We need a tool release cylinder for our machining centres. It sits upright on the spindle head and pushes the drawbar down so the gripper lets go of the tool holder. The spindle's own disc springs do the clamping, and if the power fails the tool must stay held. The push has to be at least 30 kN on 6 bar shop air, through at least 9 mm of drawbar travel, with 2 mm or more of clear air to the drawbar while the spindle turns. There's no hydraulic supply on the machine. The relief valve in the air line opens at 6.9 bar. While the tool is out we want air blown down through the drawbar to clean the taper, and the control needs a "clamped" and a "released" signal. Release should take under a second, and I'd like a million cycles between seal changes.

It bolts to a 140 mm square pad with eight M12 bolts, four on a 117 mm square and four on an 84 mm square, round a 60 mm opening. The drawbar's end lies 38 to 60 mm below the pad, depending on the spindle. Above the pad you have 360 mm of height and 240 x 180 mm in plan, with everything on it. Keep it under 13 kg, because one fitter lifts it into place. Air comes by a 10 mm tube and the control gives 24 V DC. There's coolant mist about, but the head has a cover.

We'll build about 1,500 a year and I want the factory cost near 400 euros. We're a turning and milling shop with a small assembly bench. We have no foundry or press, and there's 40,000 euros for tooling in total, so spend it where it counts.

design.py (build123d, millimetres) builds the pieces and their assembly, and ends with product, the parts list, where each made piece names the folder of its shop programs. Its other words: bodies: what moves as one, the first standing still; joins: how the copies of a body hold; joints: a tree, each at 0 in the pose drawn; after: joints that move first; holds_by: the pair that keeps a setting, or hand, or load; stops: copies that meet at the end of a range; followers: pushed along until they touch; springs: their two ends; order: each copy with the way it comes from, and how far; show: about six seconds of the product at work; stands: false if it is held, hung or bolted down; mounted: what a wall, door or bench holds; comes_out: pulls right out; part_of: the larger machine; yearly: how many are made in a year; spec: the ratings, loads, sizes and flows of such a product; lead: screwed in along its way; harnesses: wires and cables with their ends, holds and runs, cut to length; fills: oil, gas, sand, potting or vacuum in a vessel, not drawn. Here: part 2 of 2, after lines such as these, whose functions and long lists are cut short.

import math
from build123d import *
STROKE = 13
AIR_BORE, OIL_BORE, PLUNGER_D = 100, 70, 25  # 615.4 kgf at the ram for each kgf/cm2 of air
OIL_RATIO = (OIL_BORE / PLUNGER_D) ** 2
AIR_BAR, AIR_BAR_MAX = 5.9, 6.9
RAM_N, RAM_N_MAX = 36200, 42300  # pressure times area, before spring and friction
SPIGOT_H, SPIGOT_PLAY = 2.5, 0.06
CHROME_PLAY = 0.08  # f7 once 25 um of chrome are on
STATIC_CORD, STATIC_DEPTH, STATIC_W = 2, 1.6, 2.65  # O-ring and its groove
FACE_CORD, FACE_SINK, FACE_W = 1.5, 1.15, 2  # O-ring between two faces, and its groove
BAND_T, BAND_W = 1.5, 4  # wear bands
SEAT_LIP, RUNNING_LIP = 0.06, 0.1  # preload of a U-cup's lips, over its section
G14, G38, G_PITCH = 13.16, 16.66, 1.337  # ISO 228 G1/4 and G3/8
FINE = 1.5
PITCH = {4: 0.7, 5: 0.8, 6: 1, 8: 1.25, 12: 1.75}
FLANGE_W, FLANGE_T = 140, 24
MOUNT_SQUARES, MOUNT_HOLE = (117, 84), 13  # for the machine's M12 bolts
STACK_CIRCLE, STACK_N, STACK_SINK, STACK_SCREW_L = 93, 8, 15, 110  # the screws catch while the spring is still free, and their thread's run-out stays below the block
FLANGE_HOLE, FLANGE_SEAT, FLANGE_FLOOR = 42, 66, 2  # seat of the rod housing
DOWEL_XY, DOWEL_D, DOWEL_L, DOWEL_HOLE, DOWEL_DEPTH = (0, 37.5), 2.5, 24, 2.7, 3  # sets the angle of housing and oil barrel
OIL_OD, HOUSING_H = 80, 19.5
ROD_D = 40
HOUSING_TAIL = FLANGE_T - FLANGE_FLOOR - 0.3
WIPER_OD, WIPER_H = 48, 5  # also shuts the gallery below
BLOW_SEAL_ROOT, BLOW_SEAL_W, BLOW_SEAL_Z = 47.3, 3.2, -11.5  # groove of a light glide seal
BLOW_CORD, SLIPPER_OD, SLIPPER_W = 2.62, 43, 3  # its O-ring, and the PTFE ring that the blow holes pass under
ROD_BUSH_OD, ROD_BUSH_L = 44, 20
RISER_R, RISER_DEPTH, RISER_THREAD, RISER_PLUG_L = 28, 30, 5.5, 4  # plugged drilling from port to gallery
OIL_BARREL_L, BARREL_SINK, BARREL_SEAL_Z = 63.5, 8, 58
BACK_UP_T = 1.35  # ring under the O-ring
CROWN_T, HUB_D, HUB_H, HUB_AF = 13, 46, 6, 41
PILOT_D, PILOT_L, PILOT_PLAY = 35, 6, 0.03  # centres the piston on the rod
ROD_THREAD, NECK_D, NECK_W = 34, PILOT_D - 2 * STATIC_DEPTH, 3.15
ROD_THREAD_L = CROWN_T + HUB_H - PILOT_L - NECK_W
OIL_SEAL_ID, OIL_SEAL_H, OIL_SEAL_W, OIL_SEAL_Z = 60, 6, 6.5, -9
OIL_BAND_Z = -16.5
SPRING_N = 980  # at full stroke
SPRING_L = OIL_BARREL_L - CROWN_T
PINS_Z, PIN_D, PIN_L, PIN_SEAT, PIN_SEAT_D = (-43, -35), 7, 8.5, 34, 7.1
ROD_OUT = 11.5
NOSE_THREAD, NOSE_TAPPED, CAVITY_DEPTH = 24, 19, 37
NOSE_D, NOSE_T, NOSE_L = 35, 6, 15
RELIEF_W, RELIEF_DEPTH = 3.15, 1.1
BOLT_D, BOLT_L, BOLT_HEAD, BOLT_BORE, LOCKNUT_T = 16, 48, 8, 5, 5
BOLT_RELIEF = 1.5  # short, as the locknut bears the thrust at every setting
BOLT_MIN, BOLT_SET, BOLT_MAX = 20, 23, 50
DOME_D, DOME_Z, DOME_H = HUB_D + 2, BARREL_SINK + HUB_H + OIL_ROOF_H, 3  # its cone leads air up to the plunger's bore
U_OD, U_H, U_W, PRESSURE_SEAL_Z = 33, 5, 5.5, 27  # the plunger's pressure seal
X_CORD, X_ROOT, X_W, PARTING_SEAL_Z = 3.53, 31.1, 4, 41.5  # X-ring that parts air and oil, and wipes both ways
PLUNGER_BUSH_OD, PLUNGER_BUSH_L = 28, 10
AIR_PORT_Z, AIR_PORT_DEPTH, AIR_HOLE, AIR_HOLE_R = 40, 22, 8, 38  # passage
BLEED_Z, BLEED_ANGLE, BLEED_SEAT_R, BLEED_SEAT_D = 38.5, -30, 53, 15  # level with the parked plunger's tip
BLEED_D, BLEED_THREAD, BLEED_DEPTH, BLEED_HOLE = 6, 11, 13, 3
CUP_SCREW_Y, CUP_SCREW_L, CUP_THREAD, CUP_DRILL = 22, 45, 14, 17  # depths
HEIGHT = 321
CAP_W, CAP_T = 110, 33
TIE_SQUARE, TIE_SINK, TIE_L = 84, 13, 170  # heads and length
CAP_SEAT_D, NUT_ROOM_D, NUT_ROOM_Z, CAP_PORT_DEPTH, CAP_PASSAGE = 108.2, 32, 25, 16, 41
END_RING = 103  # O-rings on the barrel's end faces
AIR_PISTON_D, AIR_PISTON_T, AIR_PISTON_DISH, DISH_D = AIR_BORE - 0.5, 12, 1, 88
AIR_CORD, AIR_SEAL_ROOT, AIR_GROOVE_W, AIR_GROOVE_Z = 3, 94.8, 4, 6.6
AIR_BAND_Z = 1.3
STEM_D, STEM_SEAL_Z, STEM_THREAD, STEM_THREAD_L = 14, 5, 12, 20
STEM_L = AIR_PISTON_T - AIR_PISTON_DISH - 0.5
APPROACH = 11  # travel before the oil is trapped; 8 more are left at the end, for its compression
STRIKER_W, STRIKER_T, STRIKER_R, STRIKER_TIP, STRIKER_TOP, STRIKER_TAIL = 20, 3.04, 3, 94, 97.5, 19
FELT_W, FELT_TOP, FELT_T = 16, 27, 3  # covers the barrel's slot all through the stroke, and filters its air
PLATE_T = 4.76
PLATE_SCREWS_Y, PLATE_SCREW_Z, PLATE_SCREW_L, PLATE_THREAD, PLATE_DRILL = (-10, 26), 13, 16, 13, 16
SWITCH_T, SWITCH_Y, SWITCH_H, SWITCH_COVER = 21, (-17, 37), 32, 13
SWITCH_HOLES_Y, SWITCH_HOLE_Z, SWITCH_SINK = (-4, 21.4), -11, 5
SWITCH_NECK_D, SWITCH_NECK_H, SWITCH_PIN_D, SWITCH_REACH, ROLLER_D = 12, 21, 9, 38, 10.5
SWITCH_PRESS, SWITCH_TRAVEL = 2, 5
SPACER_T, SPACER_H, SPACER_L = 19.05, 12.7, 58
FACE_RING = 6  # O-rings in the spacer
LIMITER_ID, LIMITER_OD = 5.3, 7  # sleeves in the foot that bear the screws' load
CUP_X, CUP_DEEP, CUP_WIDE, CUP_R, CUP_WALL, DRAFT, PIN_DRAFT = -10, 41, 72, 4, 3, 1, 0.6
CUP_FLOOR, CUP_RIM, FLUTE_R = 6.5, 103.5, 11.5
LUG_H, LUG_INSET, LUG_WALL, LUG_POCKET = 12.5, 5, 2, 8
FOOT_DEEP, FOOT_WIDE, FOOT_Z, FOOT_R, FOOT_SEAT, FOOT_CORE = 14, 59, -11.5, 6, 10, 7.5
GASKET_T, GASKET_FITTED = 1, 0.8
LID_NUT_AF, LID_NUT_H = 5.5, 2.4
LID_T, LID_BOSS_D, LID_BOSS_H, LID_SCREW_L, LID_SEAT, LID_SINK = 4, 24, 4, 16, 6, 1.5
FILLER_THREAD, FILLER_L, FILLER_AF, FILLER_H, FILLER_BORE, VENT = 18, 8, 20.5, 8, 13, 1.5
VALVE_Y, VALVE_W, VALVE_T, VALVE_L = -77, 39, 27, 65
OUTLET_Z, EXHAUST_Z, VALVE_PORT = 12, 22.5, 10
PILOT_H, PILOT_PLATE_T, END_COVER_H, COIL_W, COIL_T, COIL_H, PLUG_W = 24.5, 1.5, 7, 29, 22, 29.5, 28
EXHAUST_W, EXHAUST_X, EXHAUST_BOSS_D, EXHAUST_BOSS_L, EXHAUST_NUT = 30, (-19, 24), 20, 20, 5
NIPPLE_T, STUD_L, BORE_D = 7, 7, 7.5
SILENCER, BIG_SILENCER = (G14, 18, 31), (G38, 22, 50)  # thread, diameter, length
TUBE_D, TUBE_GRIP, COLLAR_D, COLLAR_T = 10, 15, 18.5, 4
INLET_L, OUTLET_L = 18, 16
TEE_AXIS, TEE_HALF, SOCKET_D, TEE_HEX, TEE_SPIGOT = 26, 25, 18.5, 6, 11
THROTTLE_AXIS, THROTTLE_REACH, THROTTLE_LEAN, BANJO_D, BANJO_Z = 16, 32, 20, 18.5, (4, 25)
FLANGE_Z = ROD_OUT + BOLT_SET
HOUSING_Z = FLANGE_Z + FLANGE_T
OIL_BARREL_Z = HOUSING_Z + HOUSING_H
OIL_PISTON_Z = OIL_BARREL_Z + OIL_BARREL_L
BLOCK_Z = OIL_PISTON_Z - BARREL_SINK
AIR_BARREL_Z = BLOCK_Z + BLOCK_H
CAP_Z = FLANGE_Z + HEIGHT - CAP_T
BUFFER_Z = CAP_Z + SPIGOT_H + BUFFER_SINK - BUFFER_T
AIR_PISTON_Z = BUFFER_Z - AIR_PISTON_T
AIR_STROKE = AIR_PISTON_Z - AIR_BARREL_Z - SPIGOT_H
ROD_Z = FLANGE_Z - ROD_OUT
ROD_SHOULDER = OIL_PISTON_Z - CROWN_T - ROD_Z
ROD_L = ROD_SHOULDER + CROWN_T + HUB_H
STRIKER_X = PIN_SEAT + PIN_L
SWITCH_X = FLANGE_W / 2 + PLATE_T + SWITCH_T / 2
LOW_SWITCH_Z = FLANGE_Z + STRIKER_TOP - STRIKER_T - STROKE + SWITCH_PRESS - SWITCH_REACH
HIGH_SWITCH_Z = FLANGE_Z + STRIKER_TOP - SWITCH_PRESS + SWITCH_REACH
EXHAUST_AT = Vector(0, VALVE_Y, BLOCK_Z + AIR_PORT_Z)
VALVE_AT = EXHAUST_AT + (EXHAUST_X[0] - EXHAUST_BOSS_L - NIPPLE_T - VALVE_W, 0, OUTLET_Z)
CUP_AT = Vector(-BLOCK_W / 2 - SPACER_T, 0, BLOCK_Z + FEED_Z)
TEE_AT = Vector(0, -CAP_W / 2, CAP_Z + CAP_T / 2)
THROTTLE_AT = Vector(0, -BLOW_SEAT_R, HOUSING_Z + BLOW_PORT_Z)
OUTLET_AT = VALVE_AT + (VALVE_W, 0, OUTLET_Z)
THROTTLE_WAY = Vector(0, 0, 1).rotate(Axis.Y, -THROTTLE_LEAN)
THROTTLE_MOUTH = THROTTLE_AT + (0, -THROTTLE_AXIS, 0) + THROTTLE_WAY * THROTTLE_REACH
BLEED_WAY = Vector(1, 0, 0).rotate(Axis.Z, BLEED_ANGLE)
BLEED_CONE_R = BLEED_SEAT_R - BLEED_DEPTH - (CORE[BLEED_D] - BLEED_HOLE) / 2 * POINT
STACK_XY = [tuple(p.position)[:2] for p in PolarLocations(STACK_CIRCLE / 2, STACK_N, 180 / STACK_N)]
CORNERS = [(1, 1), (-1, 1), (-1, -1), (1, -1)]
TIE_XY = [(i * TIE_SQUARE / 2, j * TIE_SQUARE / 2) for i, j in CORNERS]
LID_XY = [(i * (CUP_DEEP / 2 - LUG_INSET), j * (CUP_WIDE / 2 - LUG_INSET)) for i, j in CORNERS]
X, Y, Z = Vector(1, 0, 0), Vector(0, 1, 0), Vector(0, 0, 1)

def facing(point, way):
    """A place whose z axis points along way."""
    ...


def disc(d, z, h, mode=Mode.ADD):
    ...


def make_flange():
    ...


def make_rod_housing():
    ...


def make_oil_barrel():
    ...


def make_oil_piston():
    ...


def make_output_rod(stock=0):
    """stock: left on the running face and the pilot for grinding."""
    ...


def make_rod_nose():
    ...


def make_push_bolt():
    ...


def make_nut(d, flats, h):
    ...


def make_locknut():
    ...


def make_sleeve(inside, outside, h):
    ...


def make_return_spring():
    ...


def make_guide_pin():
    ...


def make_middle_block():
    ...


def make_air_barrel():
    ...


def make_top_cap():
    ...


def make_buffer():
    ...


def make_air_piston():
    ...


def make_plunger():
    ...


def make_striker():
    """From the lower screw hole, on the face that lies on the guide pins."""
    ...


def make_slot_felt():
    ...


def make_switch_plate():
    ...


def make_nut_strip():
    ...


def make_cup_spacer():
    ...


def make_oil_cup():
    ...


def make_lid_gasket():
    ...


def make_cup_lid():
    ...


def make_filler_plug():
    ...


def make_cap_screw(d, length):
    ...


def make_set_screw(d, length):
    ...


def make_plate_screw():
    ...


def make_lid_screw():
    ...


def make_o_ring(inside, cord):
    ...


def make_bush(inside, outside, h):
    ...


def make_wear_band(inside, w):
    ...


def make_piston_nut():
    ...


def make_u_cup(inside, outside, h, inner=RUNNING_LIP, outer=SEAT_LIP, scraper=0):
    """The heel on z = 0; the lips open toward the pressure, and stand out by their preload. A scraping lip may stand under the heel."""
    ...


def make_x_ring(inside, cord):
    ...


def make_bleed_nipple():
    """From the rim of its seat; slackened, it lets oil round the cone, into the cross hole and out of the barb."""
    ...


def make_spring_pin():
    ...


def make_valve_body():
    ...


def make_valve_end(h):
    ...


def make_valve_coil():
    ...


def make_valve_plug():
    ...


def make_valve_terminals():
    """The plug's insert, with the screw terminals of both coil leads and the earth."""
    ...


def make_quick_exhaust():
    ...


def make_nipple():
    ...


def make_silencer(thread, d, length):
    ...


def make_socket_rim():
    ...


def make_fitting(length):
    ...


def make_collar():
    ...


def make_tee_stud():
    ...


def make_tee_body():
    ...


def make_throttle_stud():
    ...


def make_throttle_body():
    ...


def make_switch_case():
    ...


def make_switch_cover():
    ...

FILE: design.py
def make_switch_plunger():
    axle = SWITCH_REACH - ROLLER_D / 2
    with BuildPart() as plunger:
        disc(SWITCH_PIN_D, SWITCH_TRAVEL, axle + 1 - SWITCH_TRAVEL)
        with Locations(facing((0, 0, axle), Y)):
            disc(ROLLER_D, -2, 4)
    return plunger.part


if __name__ == "__main__":
    def at(z):
        return Location((0, 0, z))

    static = STATIC_W / 2
    valve, cup = Location(VALVE_AT), Location(CUP_AT)
    pilot = valve * at(VALVE_L / 2)
    coil = pilot * Pos(VALVE_W + 1 - COIL_W / 2, 0, PILOT_H + PILOT_PLATE_T)
    lid = cup * Pos(CUP_X, 0, CUP_RIM + GASKET_FITTED)
    spacer = Plane(CUP_AT, x_dir=Y, z_dir=X).location
    tee = Location(TEE_AT, (90, 0, 0))
    throttle = Location(THROTTLE_AT, (90, 0, 0)) * Rot(0, 0, THROTTLE_LEAN)
    plate = Plane((FLANGE_W / 2, 0, FLANGE_Z), x_dir=Y, z_dir=X).location
    switches = [Location((SWITCH_X, 0, LOW_SWITCH_Z)), Location((SWITCH_X, 0, HIGH_SWITCH_Z), (0, 180, 0))]
    switch_rows = (LOW_SWITCH_Z + SWITCH_HOLE_Z, HIGH_SWITCH_Z - SWITCH_HOLE_Z)
    blow_seal = at(HOUSING_Z + BLOW_SEAL_Z + BLOW_SEAL_W / 2)
    striker = Location((STRIKER_X, 0, OIL_PISTON_Z + PINS_Z[0]))
    block_top = AIR_BARREL_Z + SPIGOT_H

    assembly = Compound(children=[
        at(FLANGE_Z) * make_flange(),  # Flange-1
        at(HOUSING_Z) * make_rod_housing(),  # Rod housing-1
        at(FLANGE_Z + FLANGE_FLOOR) * make_u_cup(ROD_D, WIPER_OD, WIPER_H, scraper=FLANGE_FLOOR),  # Rod wiper-1
        blow_seal * make_o_ring(SLIPPER_OD - 0.5, BLOW_CORD),  # Blow seal-1
        blow_seal * at(-SLIPPER_W / 2) * make_sleeve(ROD_D - CHROME_PLAY, SLIPPER_OD, SLIPPER_W),  # Blow slipper-1
        Location((*DOWEL_XY, HOUSING_Z + (HOUSING_H - DOWEL_L) / 2)) * make_spring_pin(),  # Spring pin-1
        at(OIL_BARREL_Z - ROD_BUSH_L) * make_bush(ROD_D, ROD_BUSH_OD, ROD_BUSH_L),  # Rod bush-1
        facing((0, -RISER_R, HOUSING_Z - HOUSING_TAIL), -Z) * make_set_screw(4, RISER_PLUG_L),  # Passage plug-1
        at(OIL_BARREL_Z) * make_oil_barrel(),  # Oil barrel-1
        at(OIL_BARREL_Z + BARREL_SEAL_Z) * make_sleeve(OIL_OD - 2 * STATIC_DEPTH, OIL_OD + SPIGOT_PLAY, BACK_UP_T),  # Back-up ring-1
        at(OIL_BARREL_Z + BARREL_SEAL_Z + BACK_UP_T + static) * make_o_ring(76.5, STATIC_CORD),  # Oil barrel seal-1
        at(OIL_BARREL_Z) * make_return_spring(),  # Return spring-1
        at(OIL_PISTON_Z) * make_oil_piston(),  # Oil piston-1
        at(OIL_PISTON_Z + OIL_SEAL_Z) * make_u_cup(OIL_SEAL_ID, OIL_BORE, OIL_SEAL_H, SEAT_LIP, RUNNING_LIP),  # Oil piston seal-1
        at(OIL_PISTON_Z + OIL_BAND_Z) * make_wear_band(OIL_BORE, BAND_W),  # Oil wear band-1
        at(ROD_Z) * make_output_rod(),  # Output rod-1
        at(ROD_Z + ROD_SHOULDER + PILOT_L + NECK_W / 2) * make_o_ring(31.5, STATIC_CORD),  # Rod neck seal-1
        at(ROD_Z) * make_rod_nose(),  # Rod nose-1
        at(ROD_Z - NOSE_T - LOCKNUT_T) * make_locknut(),  # Locknut-1
        at(ROD_Z - BOLT_SET + BOLT_HEAD) * Rot(0, 0, 20) * make_push_bolt(),  # Push bolt-1
        at(BLOCK_Z) * make_middle_block(),  # Middle block-1
        *[facing((x, y, FLANGE_Z + STACK_SINK), -Z) * make_cap_screw(8, STACK_SCREW_L) for x, y in STACK_XY],  # Stack screw
        at(BLOCK_Z + PRESSURE_SEAL_Z + U_W) * Rot(180, 0, 0) * make_u_cup(PLUNGER_D, U_OD, U_H),  # Plunger seal-1
        at(BLOCK_Z + PARTING_SEAL_Z + X_W / 2) * make_x_ring(PLUNGER_D - 0.5, X_CORD),  # Parting seal-1
        at(block_top - PLUNGER_BUSH_L) * make_bush(PLUNGER_D, PLUNGER_BUSH_OD, PLUNGER_BUSH_L),  # Plunger bush-1
        facing(BLEED_WAY * BLEED_CONE_R + Z * (BLOCK_Z + BLEED_Z), BLEED_WAY) * make_bleed_nipple(),  # Bleed nipple-1
        at(AIR_BARREL_Z) * make_air_barrel(),  # Air barrel-1
        *[at(z) * make_o_ring(END_RING, FACE_CORD) for z in (AIR_BARREL_Z - FACE_SINK / 2, CAP_Z + SPIGOT_H + FACE_SINK / 2)],  # Air barrel seal
        at(AIR_PISTON_Z + AIR_PISTON_DISH) * make_plunger(),  # Plunger-1
        at(AIR_PISTON_Z) * make_air_piston(),  # Air piston-1
        at(AIR_PISTON_Z + AIR_GROOVE_Z + AIR_GROOVE_W / 2) * make_o_ring(94.5, AIR_CORD),  # Air piston seal-1
        at(AIR_PISTON_Z + AIR_BAND_Z) * make_wear_band(AIR_BORE, BAND_W),  # Air wear band-1
        at(AIR_PISTON_Z + STEM_SEAL_Z + static) * make_o_ring(13.5, STATIC_CORD),  # Stem seal-1
        at(AIR_PISTON_Z + AIR_PISTON_T) * make_sleeve(13, 24, 2.5),  # Piston washer-1
        at(AIR_PISTON_Z + AIR_PISTON_T + 2.5) * make_piston_nut(),  # Piston nut-1
        at(CAP_Z) * make_top_cap(),  # Top cap-1
        at(BUFFER_Z) * make_buffer(),  # Buffer-1
        *[Location((x, y, CAP_Z + CAP_T - TIE_SINK)) * make_cap_screw(8, TIE_L) for x, y in TIE_XY],  # Tie bolt
        *[facing((PIN_SEAT, 0, OIL_PISTON_Z + z), X) * make_guide_pin() for z in PINS_Z],  # Guide pin
        striker * make_striker(),  # Striker-1
        striker * Plane.YZ.location * at(-FELT_T) * make_slot_felt(),  # Slot felt-1
        *[facing((STRIKER_X + STRIKER_T, 0, OIL_PISTON_Z + z), X) * make_cap_screw(4, 16) for z in PINS_Z],  # Striker screw
        plate * make_switch_plate(),  # Switch plate-1
        *[plate * Pos(y, PLATE_SCREW_Z, PLATE_T) * make_plate_screw() for y in PLATE_SCREWS_Y],  # Plate screw
        *[place * make_switch_case() for place in switches],  # Switch case
        *[place * make_switch_cover() for place in switches],  # Switch cover
        switches[0] * make_switch_plunger(),  # Switch plunger-1
        switches[1] * at(-SWITCH_PRESS) * make_switch_plunger(),  # Switch plunger-2
        *[facing((SWITCH_X + SWITCH_T / 2 - SWITCH_SINK, y, z), X) * make_cap_screw(4, 25) for z in switch_rows for y in SWITCH_HOLES_Y],  # Switch screw
        *[plate * Pos(0, z - FLANGE_Z, -PLATE_T) * make_nut_strip() for z in switch_rows],  # Nut strip
        spacer * make_cup_spacer(),  # Cup spacer-1
        *[spacer * at(z) * make_o_ring(FACE_RING, FACE_CORD) for z in (FACE_SINK / 2, SPACER_T - FACE_SINK / 2)],  # Cup seal
        cup * make_oil_cup(),  # Oil cup-1
        *[facing(CUP_AT + Y * j * CUP_SCREW_Y, -X) * make_sleeve(LIMITER_ID, LIMITER_OD, FOOT_DEEP) for j in (1, -1)],  # Cup sleeve
        *[facing(CUP_AT + (-FOOT_DEEP, j * CUP_SCREW_Y, 0), -X) * make_cap_screw(5, CUP_SCREW_L) for j in (1, -1)],  # Cup screw
        lid * at(-(GASKET_T + GASKET_FITTED) / 2) * make_lid_gasket(),  # Lid gasket-1
        lid * make_cup_lid(),  # Cup lid-1
        *[lid * Pos(x, y, LID_T - LID_SINK) * make_lid_screw() for x, y in LID_XY],  # Lid screw
        *[cup * Pos(CUP_X + x, y, CUP_RIM - LUG_H) * make_nut(3, LID_NUT_AF, LID_NUT_H) for x, y in LID_XY],  # Lid nut
        lid * at(LID_T) * make_filler_plug(),  # Filler plug-1
        facing(EXHAUST_AT + Y * EXHAUST_W / 2, Y) * make_nipple(),  # Nipple-1
        Location(EXHAUST_AT) * make_quick_exhaust(),  # Quick exhaust-1
        facing(VALVE_AT + (VALVE_W, 0, -OUTLET_Z), X) * make_nipple(),  # Nipple-2
        facing(EXHAUST_AT + X * (EXHAUST_X[1] + EXHAUST_NUT), X) * make_silencer(*BIG_SILENCER),  # Large silencer-1
        valve * make_valve_body(),  # Valve body-1
        pilot * make_valve_end(PILOT_H),  # Valve pilot-1
        pilot * at(PILOT_H) * make_valve_end(PILOT_PLATE_T),  # Valve plate-1
        valve * at(-VALVE_L / 2 - END_COVER_H) * make_valve_end(END_COVER_H),  # Valve cover-1
        coil * make_valve_coil(),  # Valve coil-1
        coil * Pos(COIL_W / 2, 0, 1.5) * make_valve_plug(),  # Valve plug-1
        coil * Pos(COIL_W / 2, 0, 1.5) * make_valve_terminals(),  # Valve terminals-1
        *[facing(VALVE_AT + Z * z, -X) * Rot(0, 0, 60) * make_silencer(*SILENCER) for z in (EXHAUST_Z, -EXHAUST_Z)],  # Silencer
        facing(VALVE_AT, -X) * make_fitting(INLET_L),  # Inlet fitting-1
        facing(VALVE_AT - X * INLET_L, -X) * make_collar(),  # Inlet collar-1
        facing(OUTLET_AT, X) * make_fitting(OUTLET_L),  # Outlet fitting-1
        facing(OUTLET_AT + X * OUTLET_L, X) * make_collar(),  # Outlet collar-1
        tee * make_tee_stud(),  # Tee stud-1
        tee * make_tee_body(),  # Tee body-1
        *[tee * facing((i * TEE_HALF, 0, TEE_AXIS), X * -i) * make_socket_rim() for i in (1, -1)],  # Tee rim
        *[tee * facing((i * TEE_HALF, 0, TEE_AXIS), X * i) * make_collar() for i in (1, -1)],  # Tee collar
        throttle * make_throttle_stud(),  # Throttle stud-1
        throttle * make_throttle_body(),  # Throttle body-1
        facing(THROTTLE_MOUTH, -THROTTLE_WAY) * make_socket_rim(),  # Throttle rim-1
        facing(THROTTLE_MOUTH, THROTTLE_WAY) * make_collar(),  # Throttle collar-1
    ])


# ---- The product
def made(folder, material, finish, *threads):
    return {"folder": folder, "material": material, "finish": finish, "threads": list(threads)}


def bought(name, material, finish, *threads, **more):
    return {"bought": name, "material": material, "finish": finish, "threads": list(threads), **more}


def thread(male, d, pitch, start, way, length):
    return {"male": male, "d": d, "pitch": pitch, "from": list(start), "to": list(Vector(start) + way * length)}


def stud(d=G14, start=(0, 0, 0), way=-Z):
    """An ISO 7 taper thread, sealed with tape."""
    return {**thread(True, d, G_PITCH, start, way, STUD_L), "taper": "1:16"}


def standard(name, finish="blackened steel"):
    return {"bought": name, "finish": finish}


def o_ring(size):
    return {"bought": f"ORING {size}", "material": "rubber NBR"}


def copies(name, count):
    return [f"{name}-{n + 1}" for n in range(count)]


def put(names, way=None, travel=0):
    step = {"put": [names] if isinstance(names, str) else names}
    return {**step, "from": list(way), "travel": travel} if way else step


def group(name, *steps):
    return {"group": name, "steps": list(steps)}


def hose_end(copy, point, way):
    return {"on": copy, "by": "fitting", "at": list(point - way * TUBE_GRIP), "out": list(way)}


def hose(name, start, end, length, points):
    return {"name": name, "ends": {"a": start, "b": end}, "runs": [["a", length, *[[x, y, FLANGE_Z + z] for x, y, z in points], "b"]],
            "cables": [{"kind": "PU hose 10x6.5 red", "d": TUBE_D, "from": "a", "to": "b"}]}


ORIGIN = (0, 0, 0)
VALVE = "pneumatic solenoid valve 5/2, G1/4, 27 wide, 24 V DC 3 W, with plug"
SWITCH = "enclosed limit switch 21 wide, roller plunger, 1 NC 1 NO, 250 V 10 A"
INLET = "brass push-in connector R1/4, long hexagon, 10 mm tube, 10 bar"
OUTLET = "brass push-in connector R1/4, short hexagon, 10 mm tube, 10 bar"
TEE = "push-in branch tee R1/4, 10 mm tube, 10 bar"
THROTTLE = "push-in throttle elbow R1/4, 10 mm tube, needle and locknut, 10 bar"
GLIDE_SEAL = "rod glide seal 40 x 47.3 x 3.2, filled PTFE slipper on a nitrile ring"
BLACK_ANODISED = "black anodised"
TEE_CENTRE = TEE_AT - Y * TEE_AXIS
FULL_TRAVEL = APPROACH + STROKE * OIL_RATIO
BOLT_IN, BOLT_OUT = 360 * (BOLT_SET - BOLT_MIN) / FINE, 360 * (BOLT_MAX - BOLT_SET) / FINE

product = {
    "name": "Pneumatic-hydraulic tool release cylinder",
    "yearly": 1500,
    "part_of": "machining centre spindle head",
    "stands": False,
    "mounted": ["Flange-1"],
    "pieces": {
        "Flange": made("flange", "steel C45", "blackened steel"),
        "Rod housing": made("rod_housing", "steel C45", "blackened steel"),
        "Oil barrel": made("oil_barrel", "structural steel S355", "blackened steel"),
        "Oil piston": made("oil_piston", "steel C45", "blackened steel", thread(False, ROD_THREAD, FINE, Z * HUB_H, -Z, ROD_THREAD_L)),
        "Output rod": made("output_rod", "steel C45", "chrome", thread(True, ROD_THREAD, FINE, Z * ROD_L, -Z, ROD_THREAD_L), thread(False, NOSE_THREAD, FINE, ORIGIN, Z, NOSE_TAPPED)),
        # Nose, push bolt and locknut are cut from quenched and tempered bar
        "Rod nose": made("rod_nose", "alloy steel 42CrMo4", "zinc steel", thread(True, NOSE_THREAD, FINE, Z * RELIEF_W, Z, NOSE_L - RELIEF_W), thread(False, BOLT_D, FINE, Z * NOSE_L, -Z, NOSE_L + NOSE_T)),
        "Push bolt": made("push_bolt", "alloy steel 42CrMo4", "blackened steel", thread(True, BOLT_D, FINE, Z * BOLT_RELIEF, Z, BOLT_L - BOLT_RELIEF)),
        "Locknut": made("locknut", "alloy steel 42CrMo4", "blackened steel", thread(False, BOLT_D, FINE, ORIGIN, Z, LOCKNUT_T)),
        "Return spring": made("return_spring", "spring steel", "blackened steel"),
        "Middle block": made("middle_block", "aluminium 6061-T6", BLACK_ANODISED),
        "Air barrel": made("air_barrel", "aluminium 6063-T6", "aluminium"),
        "Top cap": made("top_cap", "aluminium 6061-T6", BLACK_ANODISED),
        "Air piston": made("air_piston", "aluminium 6061-T6", "aluminium"),
        "Plunger": made("plunger", "steel C45", "chrome", thread(True, STEM_THREAD, PITCH[12], Z * (STEM_L + RELIEF_W), Z, STEM_THREAD_L - RELIEF_W)),
        "Guide pin": made("guide_pin", "brass C360", "brass"),
        "Striker": made("striker", "structural steel S355", "blackened steel"),
        "Switch plate": made("switch_plate", "structural steel S355", "blackened steel"),
        "Nut strip": made("nut_strip", "mild steel S235", "blackened steel"),
        "Cup spacer": made("cup_spacer", "aluminium 6061-T6", BLACK_ANODISED),
        "Oil cup": made("oil_cup", "copolyester", "clear"),
        "Cup lid": made("cup_lid", "copolyester", "clear", thread(False, FILLER_THREAD, FINE, Z * LID_T, -Z, LID_T + LID_BOSS_H)),
        "Filler plug": made("filler_plug", "copolyester", "clear", thread(True, FILLER_THREAD, FINE, ORIGIN, -Z, FILLER_L)),
        "Lid gasket": made("lid_gasket", "rubber NBR", "black rubber"),
        "Buffer": made("buffer", "rubber PU", "black rubber"),
        "Slot felt": made("slot_felt", "felt", "black felt"),
        "Rod wiper": bought("pneumatic rod seal with wiper lip 40 x 48 x 5/7, polyurethane, 16 bar", "rubber PU", "blue"),
        "Oil piston seal": bought("hydraulic piston seal 60 x 70 x 6, polyurethane u-cup, 400 bar", "rubber PU", "blue"),
        "Plunger seal": bought("hydraulic rod seal 25 x 33 x 5, polyurethane u-cup, 400 bar", "rubber PU", "blue"),
        "Parting seal": bought("X-ring 24.99 x 3.53, nitrile", "rubber NBR", "black rubber"),
        "Blow slipper": bought(GLIDE_SEAL, "PTFE", "brown plastic", flexible=True),
        "Blow seal": bought(GLIDE_SEAL, "rubber NBR", "black rubber"),
        "Back-up ring": bought("back-up ring 76.8 x 80 x 1.35, PTFE", "PTFE", "white plastic", flexible=True),
        "Oil wear band": bought("split wear ring 70 x 67 x 4, filled PTFE", "PTFE", "brown plastic", flexible=True),
        "Air wear band": bought("split wear ring 100 x 97 x 4, filled PTFE", "PTFE", "brown plastic", flexible=True),
        "Rod bush": bought("wrapped composite bush 40 x 44 x 20", "mild steel strip with sintered bronze and PTFE lining", "bronze"),
        "Plunger bush": bought("wrapped composite bush 25 x 28 x 10", "mild steel strip with sintered bronze and PTFE lining", "bronze"),
        "Oil barrel seal": o_ring("76.5x2"),
        "Rod neck seal": o_ring("31.5x2"),
        "Air barrel seal": o_ring("103x1.5"),
        "Air piston seal": o_ring("94.5x3"),
        "Stem seal": o_ring("13.5x2"),
        "Cup seal": o_ring("6x1.5"),
        # Stack screws and tie bolts are of class 12.9, tightened to 20 and 12 N m; the cup screws take 2 N m
        "Stack screw": standard(f"ISO4762 M8x{STACK_SCREW_L}"),
        "Tie bolt": standard(f"ISO4762 M8x{TIE_L}"),
        "Passage plug": standard(f"ISO4026 M4x{RISER_PLUG_L}"),
        "Bleed nipple": bought("bleed nipple M6 x 28, hexagon 8, cone seat", "steel", "zinc steel", thread(True, BLEED_D, PITCH[BLEED_D], Z * 4.5, Z, 11.5)),
        "Spring pin": bought("slotted spring pin ISO 8752 2.5 x 24", "spring steel", "blackened steel", flexible=True),
        "Cup sleeve": bought("compression limiter for M5, 5.3 x 7 x 14", "stainless steel", "stainless steel"),
        "Piston washer": standard("ISO7089 M12", "zinc steel"),
        "Piston nut": standard("ISO7040 M12", "zinc steel"),
        "Striker screw": standard("ISO4762 M4x16"),
        "Plate screw": standard(f"ISO10642 M5x{PLATE_SCREW_L}"),
        "Switch screw": standard("ISO4762 M4x25"),
        "Cup screw": standard(f"ISO4762 M5x{CUP_SCREW_L}", "stainless steel"),
        "Lid screw": standard(f"ISO7045 M3x{LID_SCREW_L}", "stainless steel"),
        "Lid nut": standard("ISO4032 M3", "stainless steel"),
        # The machine's builder wires both switches and the coil's plug, and fuses their supply
        "Switch case": bought(SWITCH, "zinc", "#c8c4b6 paint", grams=75),
        "Switch cover": bought(SWITCH, "PA6", "black plastic", grams=12),
        "Switch plunger": bought(SWITCH, "stainless steel", "steel", grams=10),
        "Valve body": bought(VALVE, "aluminium", "aluminium", *[thread(False, G14, G_PITCH, Z * z, X, VALVE_PORT) for z in (-EXHAUST_Z, 0, EXHAUST_Z)],
                             *[thread(False, G14, G_PITCH, (VALVE_W, 0, z), -X, VALVE_PORT) for z in (-OUTLET_Z, OUTLET_Z)], grams=160),
        "Valve pilot": bought(VALVE, "PA6", "black plastic", grams=35),
        "Valve plate": bought(VALVE, "steel", "zinc steel", grams=12),
        "Valve cover": bought(VALVE, "PA6", "black plastic", grams=10),
        "Valve coil": bought(VALVE, "PA6 over copper", "black plastic", grams=70),
        "Valve plug": bought(VALVE, "PA6", "clear", grams=15),
        "Valve terminals": bought(VALVE, "PA6", "black plastic", grams=6),
        "Quick exhaust": bought("quick exhaust valve G1/4, exhaust G3/8, 10 bar", "aluminium", "#8c827e paint",
                                thread(False, G14, G_PITCH, X * (EXHAUST_X[0] - EXHAUST_BOSS_L), X, VALVE_PORT), thread(False, G14, G_PITCH, Y * EXHAUST_W / 2, -Y, VALVE_PORT),
                                thread(False, G38, G_PITCH, X * (EXHAUST_X[1] + EXHAUST_NUT), -X, VALVE_PORT), grams=100),
        "Nipple": bought("hexagon nipple R1/4 x R1/4, taper threads", "brass", "nickel", stud(), stud(G14, Z * NIPPLE_T, Z)),
        "Silencer": bought("porous plastic silencer R1/4", "HDPE", "#3f8fdc plastic", stud(), grams=5),
        "Large silencer": bought("porous plastic silencer R3/8", "HDPE", "#3f8fdc plastic", stud(G38), grams=10),
        "Inlet fitting": bought(INLET, "brass", "brass", stud()),
        "Inlet collar": bought(INLET, "acetal (POM)", "#2a4fc0 plastic"),
        "Outlet fitting": bought(OUTLET, "brass", "brass", stud()),
        "Outlet collar": bought(OUTLET, "acetal (POM)", "#2a4fc0 plastic"),
        "Tee stud": bought(TEE, "brass", "nickel", stud()),
        "Tee body": bought(TEE, "PBT", "black plastic"),
        "Tee rim": bought(TEE, "zinc", "nickel"),
        "Tee collar": bought(TEE, "acetal (POM)", "#2a4fc0 plastic"),
        "Throttle stud": bought(THROTTLE, "brass", "nickel", stud()),
        "Throttle body": bought(THROTTLE, "PBT", "black plastic"),
        "Throttle rim": bought(THROTTLE, "zinc", "nickel"),
        "Throttle collar": bought(THROTTLE, "acetal (POM)", "black plastic"),
    },
    "bodies": {
        "frame": [],
        "air piston": ["Plunger-1", "Air piston-1", "Air piston seal-1", "Air wear band-1", "Stem seal-1", "Piston washer-1", "Piston nut-1"],
        "ram": ["Oil piston-1", "Oil piston seal-1", "Oil wear band-1", "Output rod-1", "Rod neck seal-1", "Rod nose-1", "Striker-1", "Slot felt-1", *copies("Guide pin", 2), *copies("Striker screw", 2)],
        "bolt": ["Push bolt-1"],
        "nut": ["Locknut-1"],
        "plug": ["Filler plug-1"],
        "low roller": ["Switch plunger-1"],
        "high roller": ["Switch plunger-2"],
    },
    "joins": [["Rod bush-1", "Rod housing-1", "press"], ["Plunger bush-1", "Middle block-1", "press"], ["Spring pin-1", "Rod housing-1", "press"],
              ["Buffer-1", "Top cap-1", "glue"], ["Slot felt-1", "Striker-1", "glue"]],
    "joints": [
        {"name": "plunger", "type": "slide", "on": "frame", "moves": "air piston", "at": [0, 0, AIR_PISTON_Z], "axis": [0, 0, -1], "range": [0, AIR_STROKE], "holds_by": ["Air piston seal-1", "Air barrel-1"], "after": {"ram": STROKE}},
        {"name": "ram", "type": "slide", "on": "frame", "moves": "ram", "at": [0, 0, OIL_BARREL_Z], "axis": [0, 0, -1], "range": [0, STROKE], "holds_by": "load"},
        # The range is the setting of 20 to 50; no stop ends it, and 12 mm further the bolt comes out
        {"name": "push bolt", "type": "screw", "on": "ram", "moves": "bolt", "at": [0, 0, ROD_Z], "axis": [0, 0, -1], "pitch": FINE,
         "range": [-BOLT_IN, BOLT_OUT], "after": {"locknut": BOLT_IN}, "holds_by": ["Locknut-1", "Rod nose-1"]},
        {"name": "locknut", "type": "screw", "on": "bolt", "moves": "nut", "at": [0, 0, ROD_Z - NOSE_T], "axis": [0, 0, -1], "pitch": FINE, "range": [-BOLT_OUT, BOLT_IN], "after": {"push bolt": BOLT_OUT}},
        {"name": "filler plug", "type": "screw", "on": "frame", "moves": "plug", "at": list(CUP_AT + (CUP_X, 0, CUP_RIM)), "axis": [0, 0, 1], "pitch": FINE,
         "range": [0, 360 * (FILLER_L + 1) / FINE], "comes_out": True},
        {"name": "released switch", "type": "slide", "on": "frame", "moves": "low roller", "at": [SWITCH_X, 0, LOW_SWITCH_Z], "axis": [0, 0, -1], "range": [0, SWITCH_TRAVEL]},
        {"name": "clamped switch", "type": "slide", "on": "frame", "moves": "high roller", "at": [SWITCH_X, 0, HIGH_SWITCH_Z], "axis": [0, 0, 1], "range": [-SWITCH_PRESS, SWITCH_TRAVEL - SWITCH_PRESS]},
    ],
    "stops": [
        {"joint": "plunger", "at": 0, "between": ["Air piston-1", "Buffer-1"]},
        {"joint": "plunger", "at": AIR_STROKE, "between": ["Air piston-1", "Middle block-1"]},
        {"joint": "ram", "at": 0, "between": ["Oil piston-1", "Middle block-1"]},
        {"joint": "ram", "at": STROKE, "between": ["Oil piston-1", "Rod housing-1"]},
    ],
    "followers": [{"joint": "released switch", "between": ["Switch plunger-1", "Striker-1"], "toward": -1}, {"joint": "clamped switch", "between": ["Switch plunger-2", "Striker-1"], "toward": -1}],
    "springs": [{"copy": "Return spring-1", "from": ["frame", [0, 0, OIL_BARREL_Z]], "to": ["ram", [0, 0, OIL_BARREL_Z + SPRING_L]]}],
    "fills": [{"in": "Oil cup-1", "of": "mineral oil", "litres": 0.12}],
    "harnesses": [
        hose("Release tube", hose_end("Outlet fitting-1", OUTLET_AT + X * OUTLET_L, X), hose_end("Tee body-1", TEE_CENTRE + X * TEE_HALF, X), 262, [(35, -78, 178), (78, -80, 249)]),
        hose("Blow tube", hose_end("Tee body-1", TEE_CENTRE - X * TEE_HALF, -X), hose_end("Throttle body-1", THROTTLE_MOUTH, THROTTLE_WAY), 324, [(-86, -72, 267), (-78, -57, 208), (-33, -61, 139)]),
    ],
    "order": [
        put("Flange-1"),
        # Throttle and valves are screwed into housing and block on the bench, where they and the spanner swing freely
        group("housing", put("Rod housing-1"), put(["Blow seal-1", "Blow slipper-1"], Z, 40), put("Rod bush-1", Z, 30), put("Rod wiper-1", -Z, 10), put("Passage plug-1", -Z, 10),
              put("Spring pin-1", Z, 30), put(["Throttle stud-1", "Throttle body-1", "Throttle rim-1", "Throttle collar-1"], -Y, 12)),
        put("@housing", Z, 30),
        put("Return spring-1", Z, 10),
        group("ram", put("Output rod-1"), put("Rod neck seal-1", Z, 15), put("Oil piston-1", Z, 60), put("Oil piston seal-1", Z, 20), put("Oil wear band-1", -Z, 40), put("Rod nose-1", -Z, 20)),
        group("oil stage", put("Oil barrel-1"), put("Back-up ring-1", Z, 10), put("Oil barrel seal-1", Z, 10), put("@ram", Z, 125)),
        put("@oil stage", Z, 115),
        group("solenoid valve", put(["Valve body-1", "Valve pilot-1", "Valve plate-1", "Valve cover-1", "Valve coil-1", "Valve plug-1", "Valve terminals-1"]), put(["Outlet fitting-1", "Outlet collar-1"], X, 10)),
        group("valves", put("Quick exhaust-1"), put("Nipple-2", -X, 10), put("@solenoid valve", -X, 10)),
        group("block", put("Middle block-1"), put("Plunger seal-1", -Z, 40), put("Parting seal-1", Z, 25), put("Plunger bush-1", Z, 15), put("Air barrel seal-1", Z, 10),
              put("Bleed nipple-1", BLEED_WAY, 30), put("Nipple-1", -Y, 10), {**put("@valves", -Y, 10), "lead": G_PITCH, "at": list(EXHAUST_AT)}),
        put("@block", Z, 15),
        put(copies("Stack screw", STACK_N), -Z, STACK_SCREW_L + STACK_SINK),
        put("Air barrel-1", Z, 10),
        group("air piston", put("Air piston-1"), put("Stem seal-1", Z, 12), put("Air piston seal-1", Z, 10), put("Air wear band-1", -Z, 10), put("Plunger-1", -Z, 40),
              put("Piston washer-1", Z, 25), put("Piston nut-1", Z, 25)),
        put("@air piston", Z, 165),
        group("cap", put("Top cap-1"), put("Air barrel seal-2", -Z, 10), put("Buffer-1", -Z, 10)),
        put("@cap", Z, 25),
        put(copies("Tie bolt", 4), Z, TIE_L + 15),
        put(copies("Guide pin", 2), X, 15),
        group("striker", put("Striker-1"), put("Slot felt-1", -X, 5)),
        put("@striker", X, 20),
        put(copies("Striker screw", 2), X, 20),
        {"put": ["Switch plate-1"], "path": [[0, 60, 0]]},
        put(copies("Plate screw", 2), X, 20),
        put(["Switch case-1", "Switch cover-1", "Switch plunger-1"], X, 30),
        put(["Switch case-2", "Switch cover-2", "Switch plunger-2"], X, 30),
        put(copies("Nut strip", 2), -X, 4),
        put(copies("Switch screw", 4), X, 35),
        group("cup", put("Oil cup-1"), put(copies("Cup sleeve", 2), X, 30), put("Lid gasket-1", Z, 10), put("Cup lid-1", Z, 10), put(copies("Lid screw", 4), Z, 25),
              *[{"put": [f"Lid nut-{n + 1}"], "path": [[0, 0, -6], [0, 15 * j, 0]]} for n, (_, j) in enumerate(CORNERS)]),
        group("spacer", put("Cup spacer-1"), put("Cup seal-1", -X, 5), put("Cup seal-2", X, 5)),
        put("@spacer", -X, 10),
        put("@cup", -X, 20),
        put(copies("Cup screw", 2), -X, CUP_SCREW_L + 5),
        put("Filler plug-1", Z, 12),
        put(["Inlet fitting-1", "Inlet collar-1"], -X, 10),
        put(copies("Silencer", 2), -X, 10),
        put("Large silencer-1", X, 10),
        put(["Tee stud-1", "Tee body-1", *copies("Tee rim", 2), *copies("Tee collar", 2)], -Y, 10),
        group("push bolt", put("Push bolt-1"), put("Locknut-1", Z, BOLT_L)),
        put("@push bolt", -Z, BOLT_L),
    ],
    "show": [
        {"move": {"plunger": APPROACH}, "seconds": 0.4},
        {"move": {"plunger": FULL_TRAVEL, "ram": STROKE}, "seconds": 2.4},
        {"move": {"plunger": FULL_TRAVEL, "ram": STROKE}, "seconds": 0.8},
        {"move": {"plunger": APPROACH, "ram": 0}, "seconds": 2},
        {"move": {"plunger": 0}, "seconds": 0.4},
    ],
    "spec": {
        "size": [212, None, HEIGHT + ROD_OUT + BOLT_SET],
        "grams": 11400,
        # The drive is the air piston, through the oil; stated at the oil piston
        "work": [{"drive": "ram", "by": "fluid", "out": "ram", "travel": STROKE, "newtons": RAM_N - SPRING_N, "rated": RAM_N}],
        "volts": 24,
        "watts": 3,
        "mates": [["Flange-1", f"holes {side}"] for side in MOUNT_SQUARES] + [["Inlet fitting-1", "push-in 10"], ["Top cap-1", "G1/4 port"], ["Middle block-1", "G1/4 port"], ["Rod housing-1", "G1/4 port"]],
        "loads": [
            {"on": "Push bolt-1", "newtons": RAM_N_MAX, "way": [0, 0, 1], "at": [0, 0, 0]},
            {"in": "Air barrel-1", "bar": AIR_BAR_MAX},
            {"in": "Oil barrel-1", "bar": AIR_BAR_MAX * (AIR_BORE / PLUNGER_D) ** 2},
        ],
        "flows": [
            {"of": "air", "bar": AIR_BAR, "in": list(TEE_CENTRE), "out": [0, 0, CAP_Z + NUT_ROOM_Z - 2], "bore": 6},
            {"of": "air", "bar": AIR_BAR, "in": list(EXHAUST_AT + Y * EXHAUST_W / 2), "out": [0, -AIR_HOLE_R, AIR_BARREL_Z + 2 * SPIGOT_H], "bore": 6},
            {"of": "air", "bar": AIR_BAR, "in": list(THROTTLE_AT), "out": [0, 0, ROD_Z], "open": {"ram": STROKE}, "shut": {"ram": 0}, "bore": 2},
            {"of": "mineral oil", "bar": 0, "in": list(CUP_AT + (-FOOT_DEEP / 2, 0, 0)), "out": [0, 0, BLOCK_Z + DOME_Z], "open": {"plunger": 0}, "shut": {"plunger": APPROACH + U_H}},
        ],
    },
}
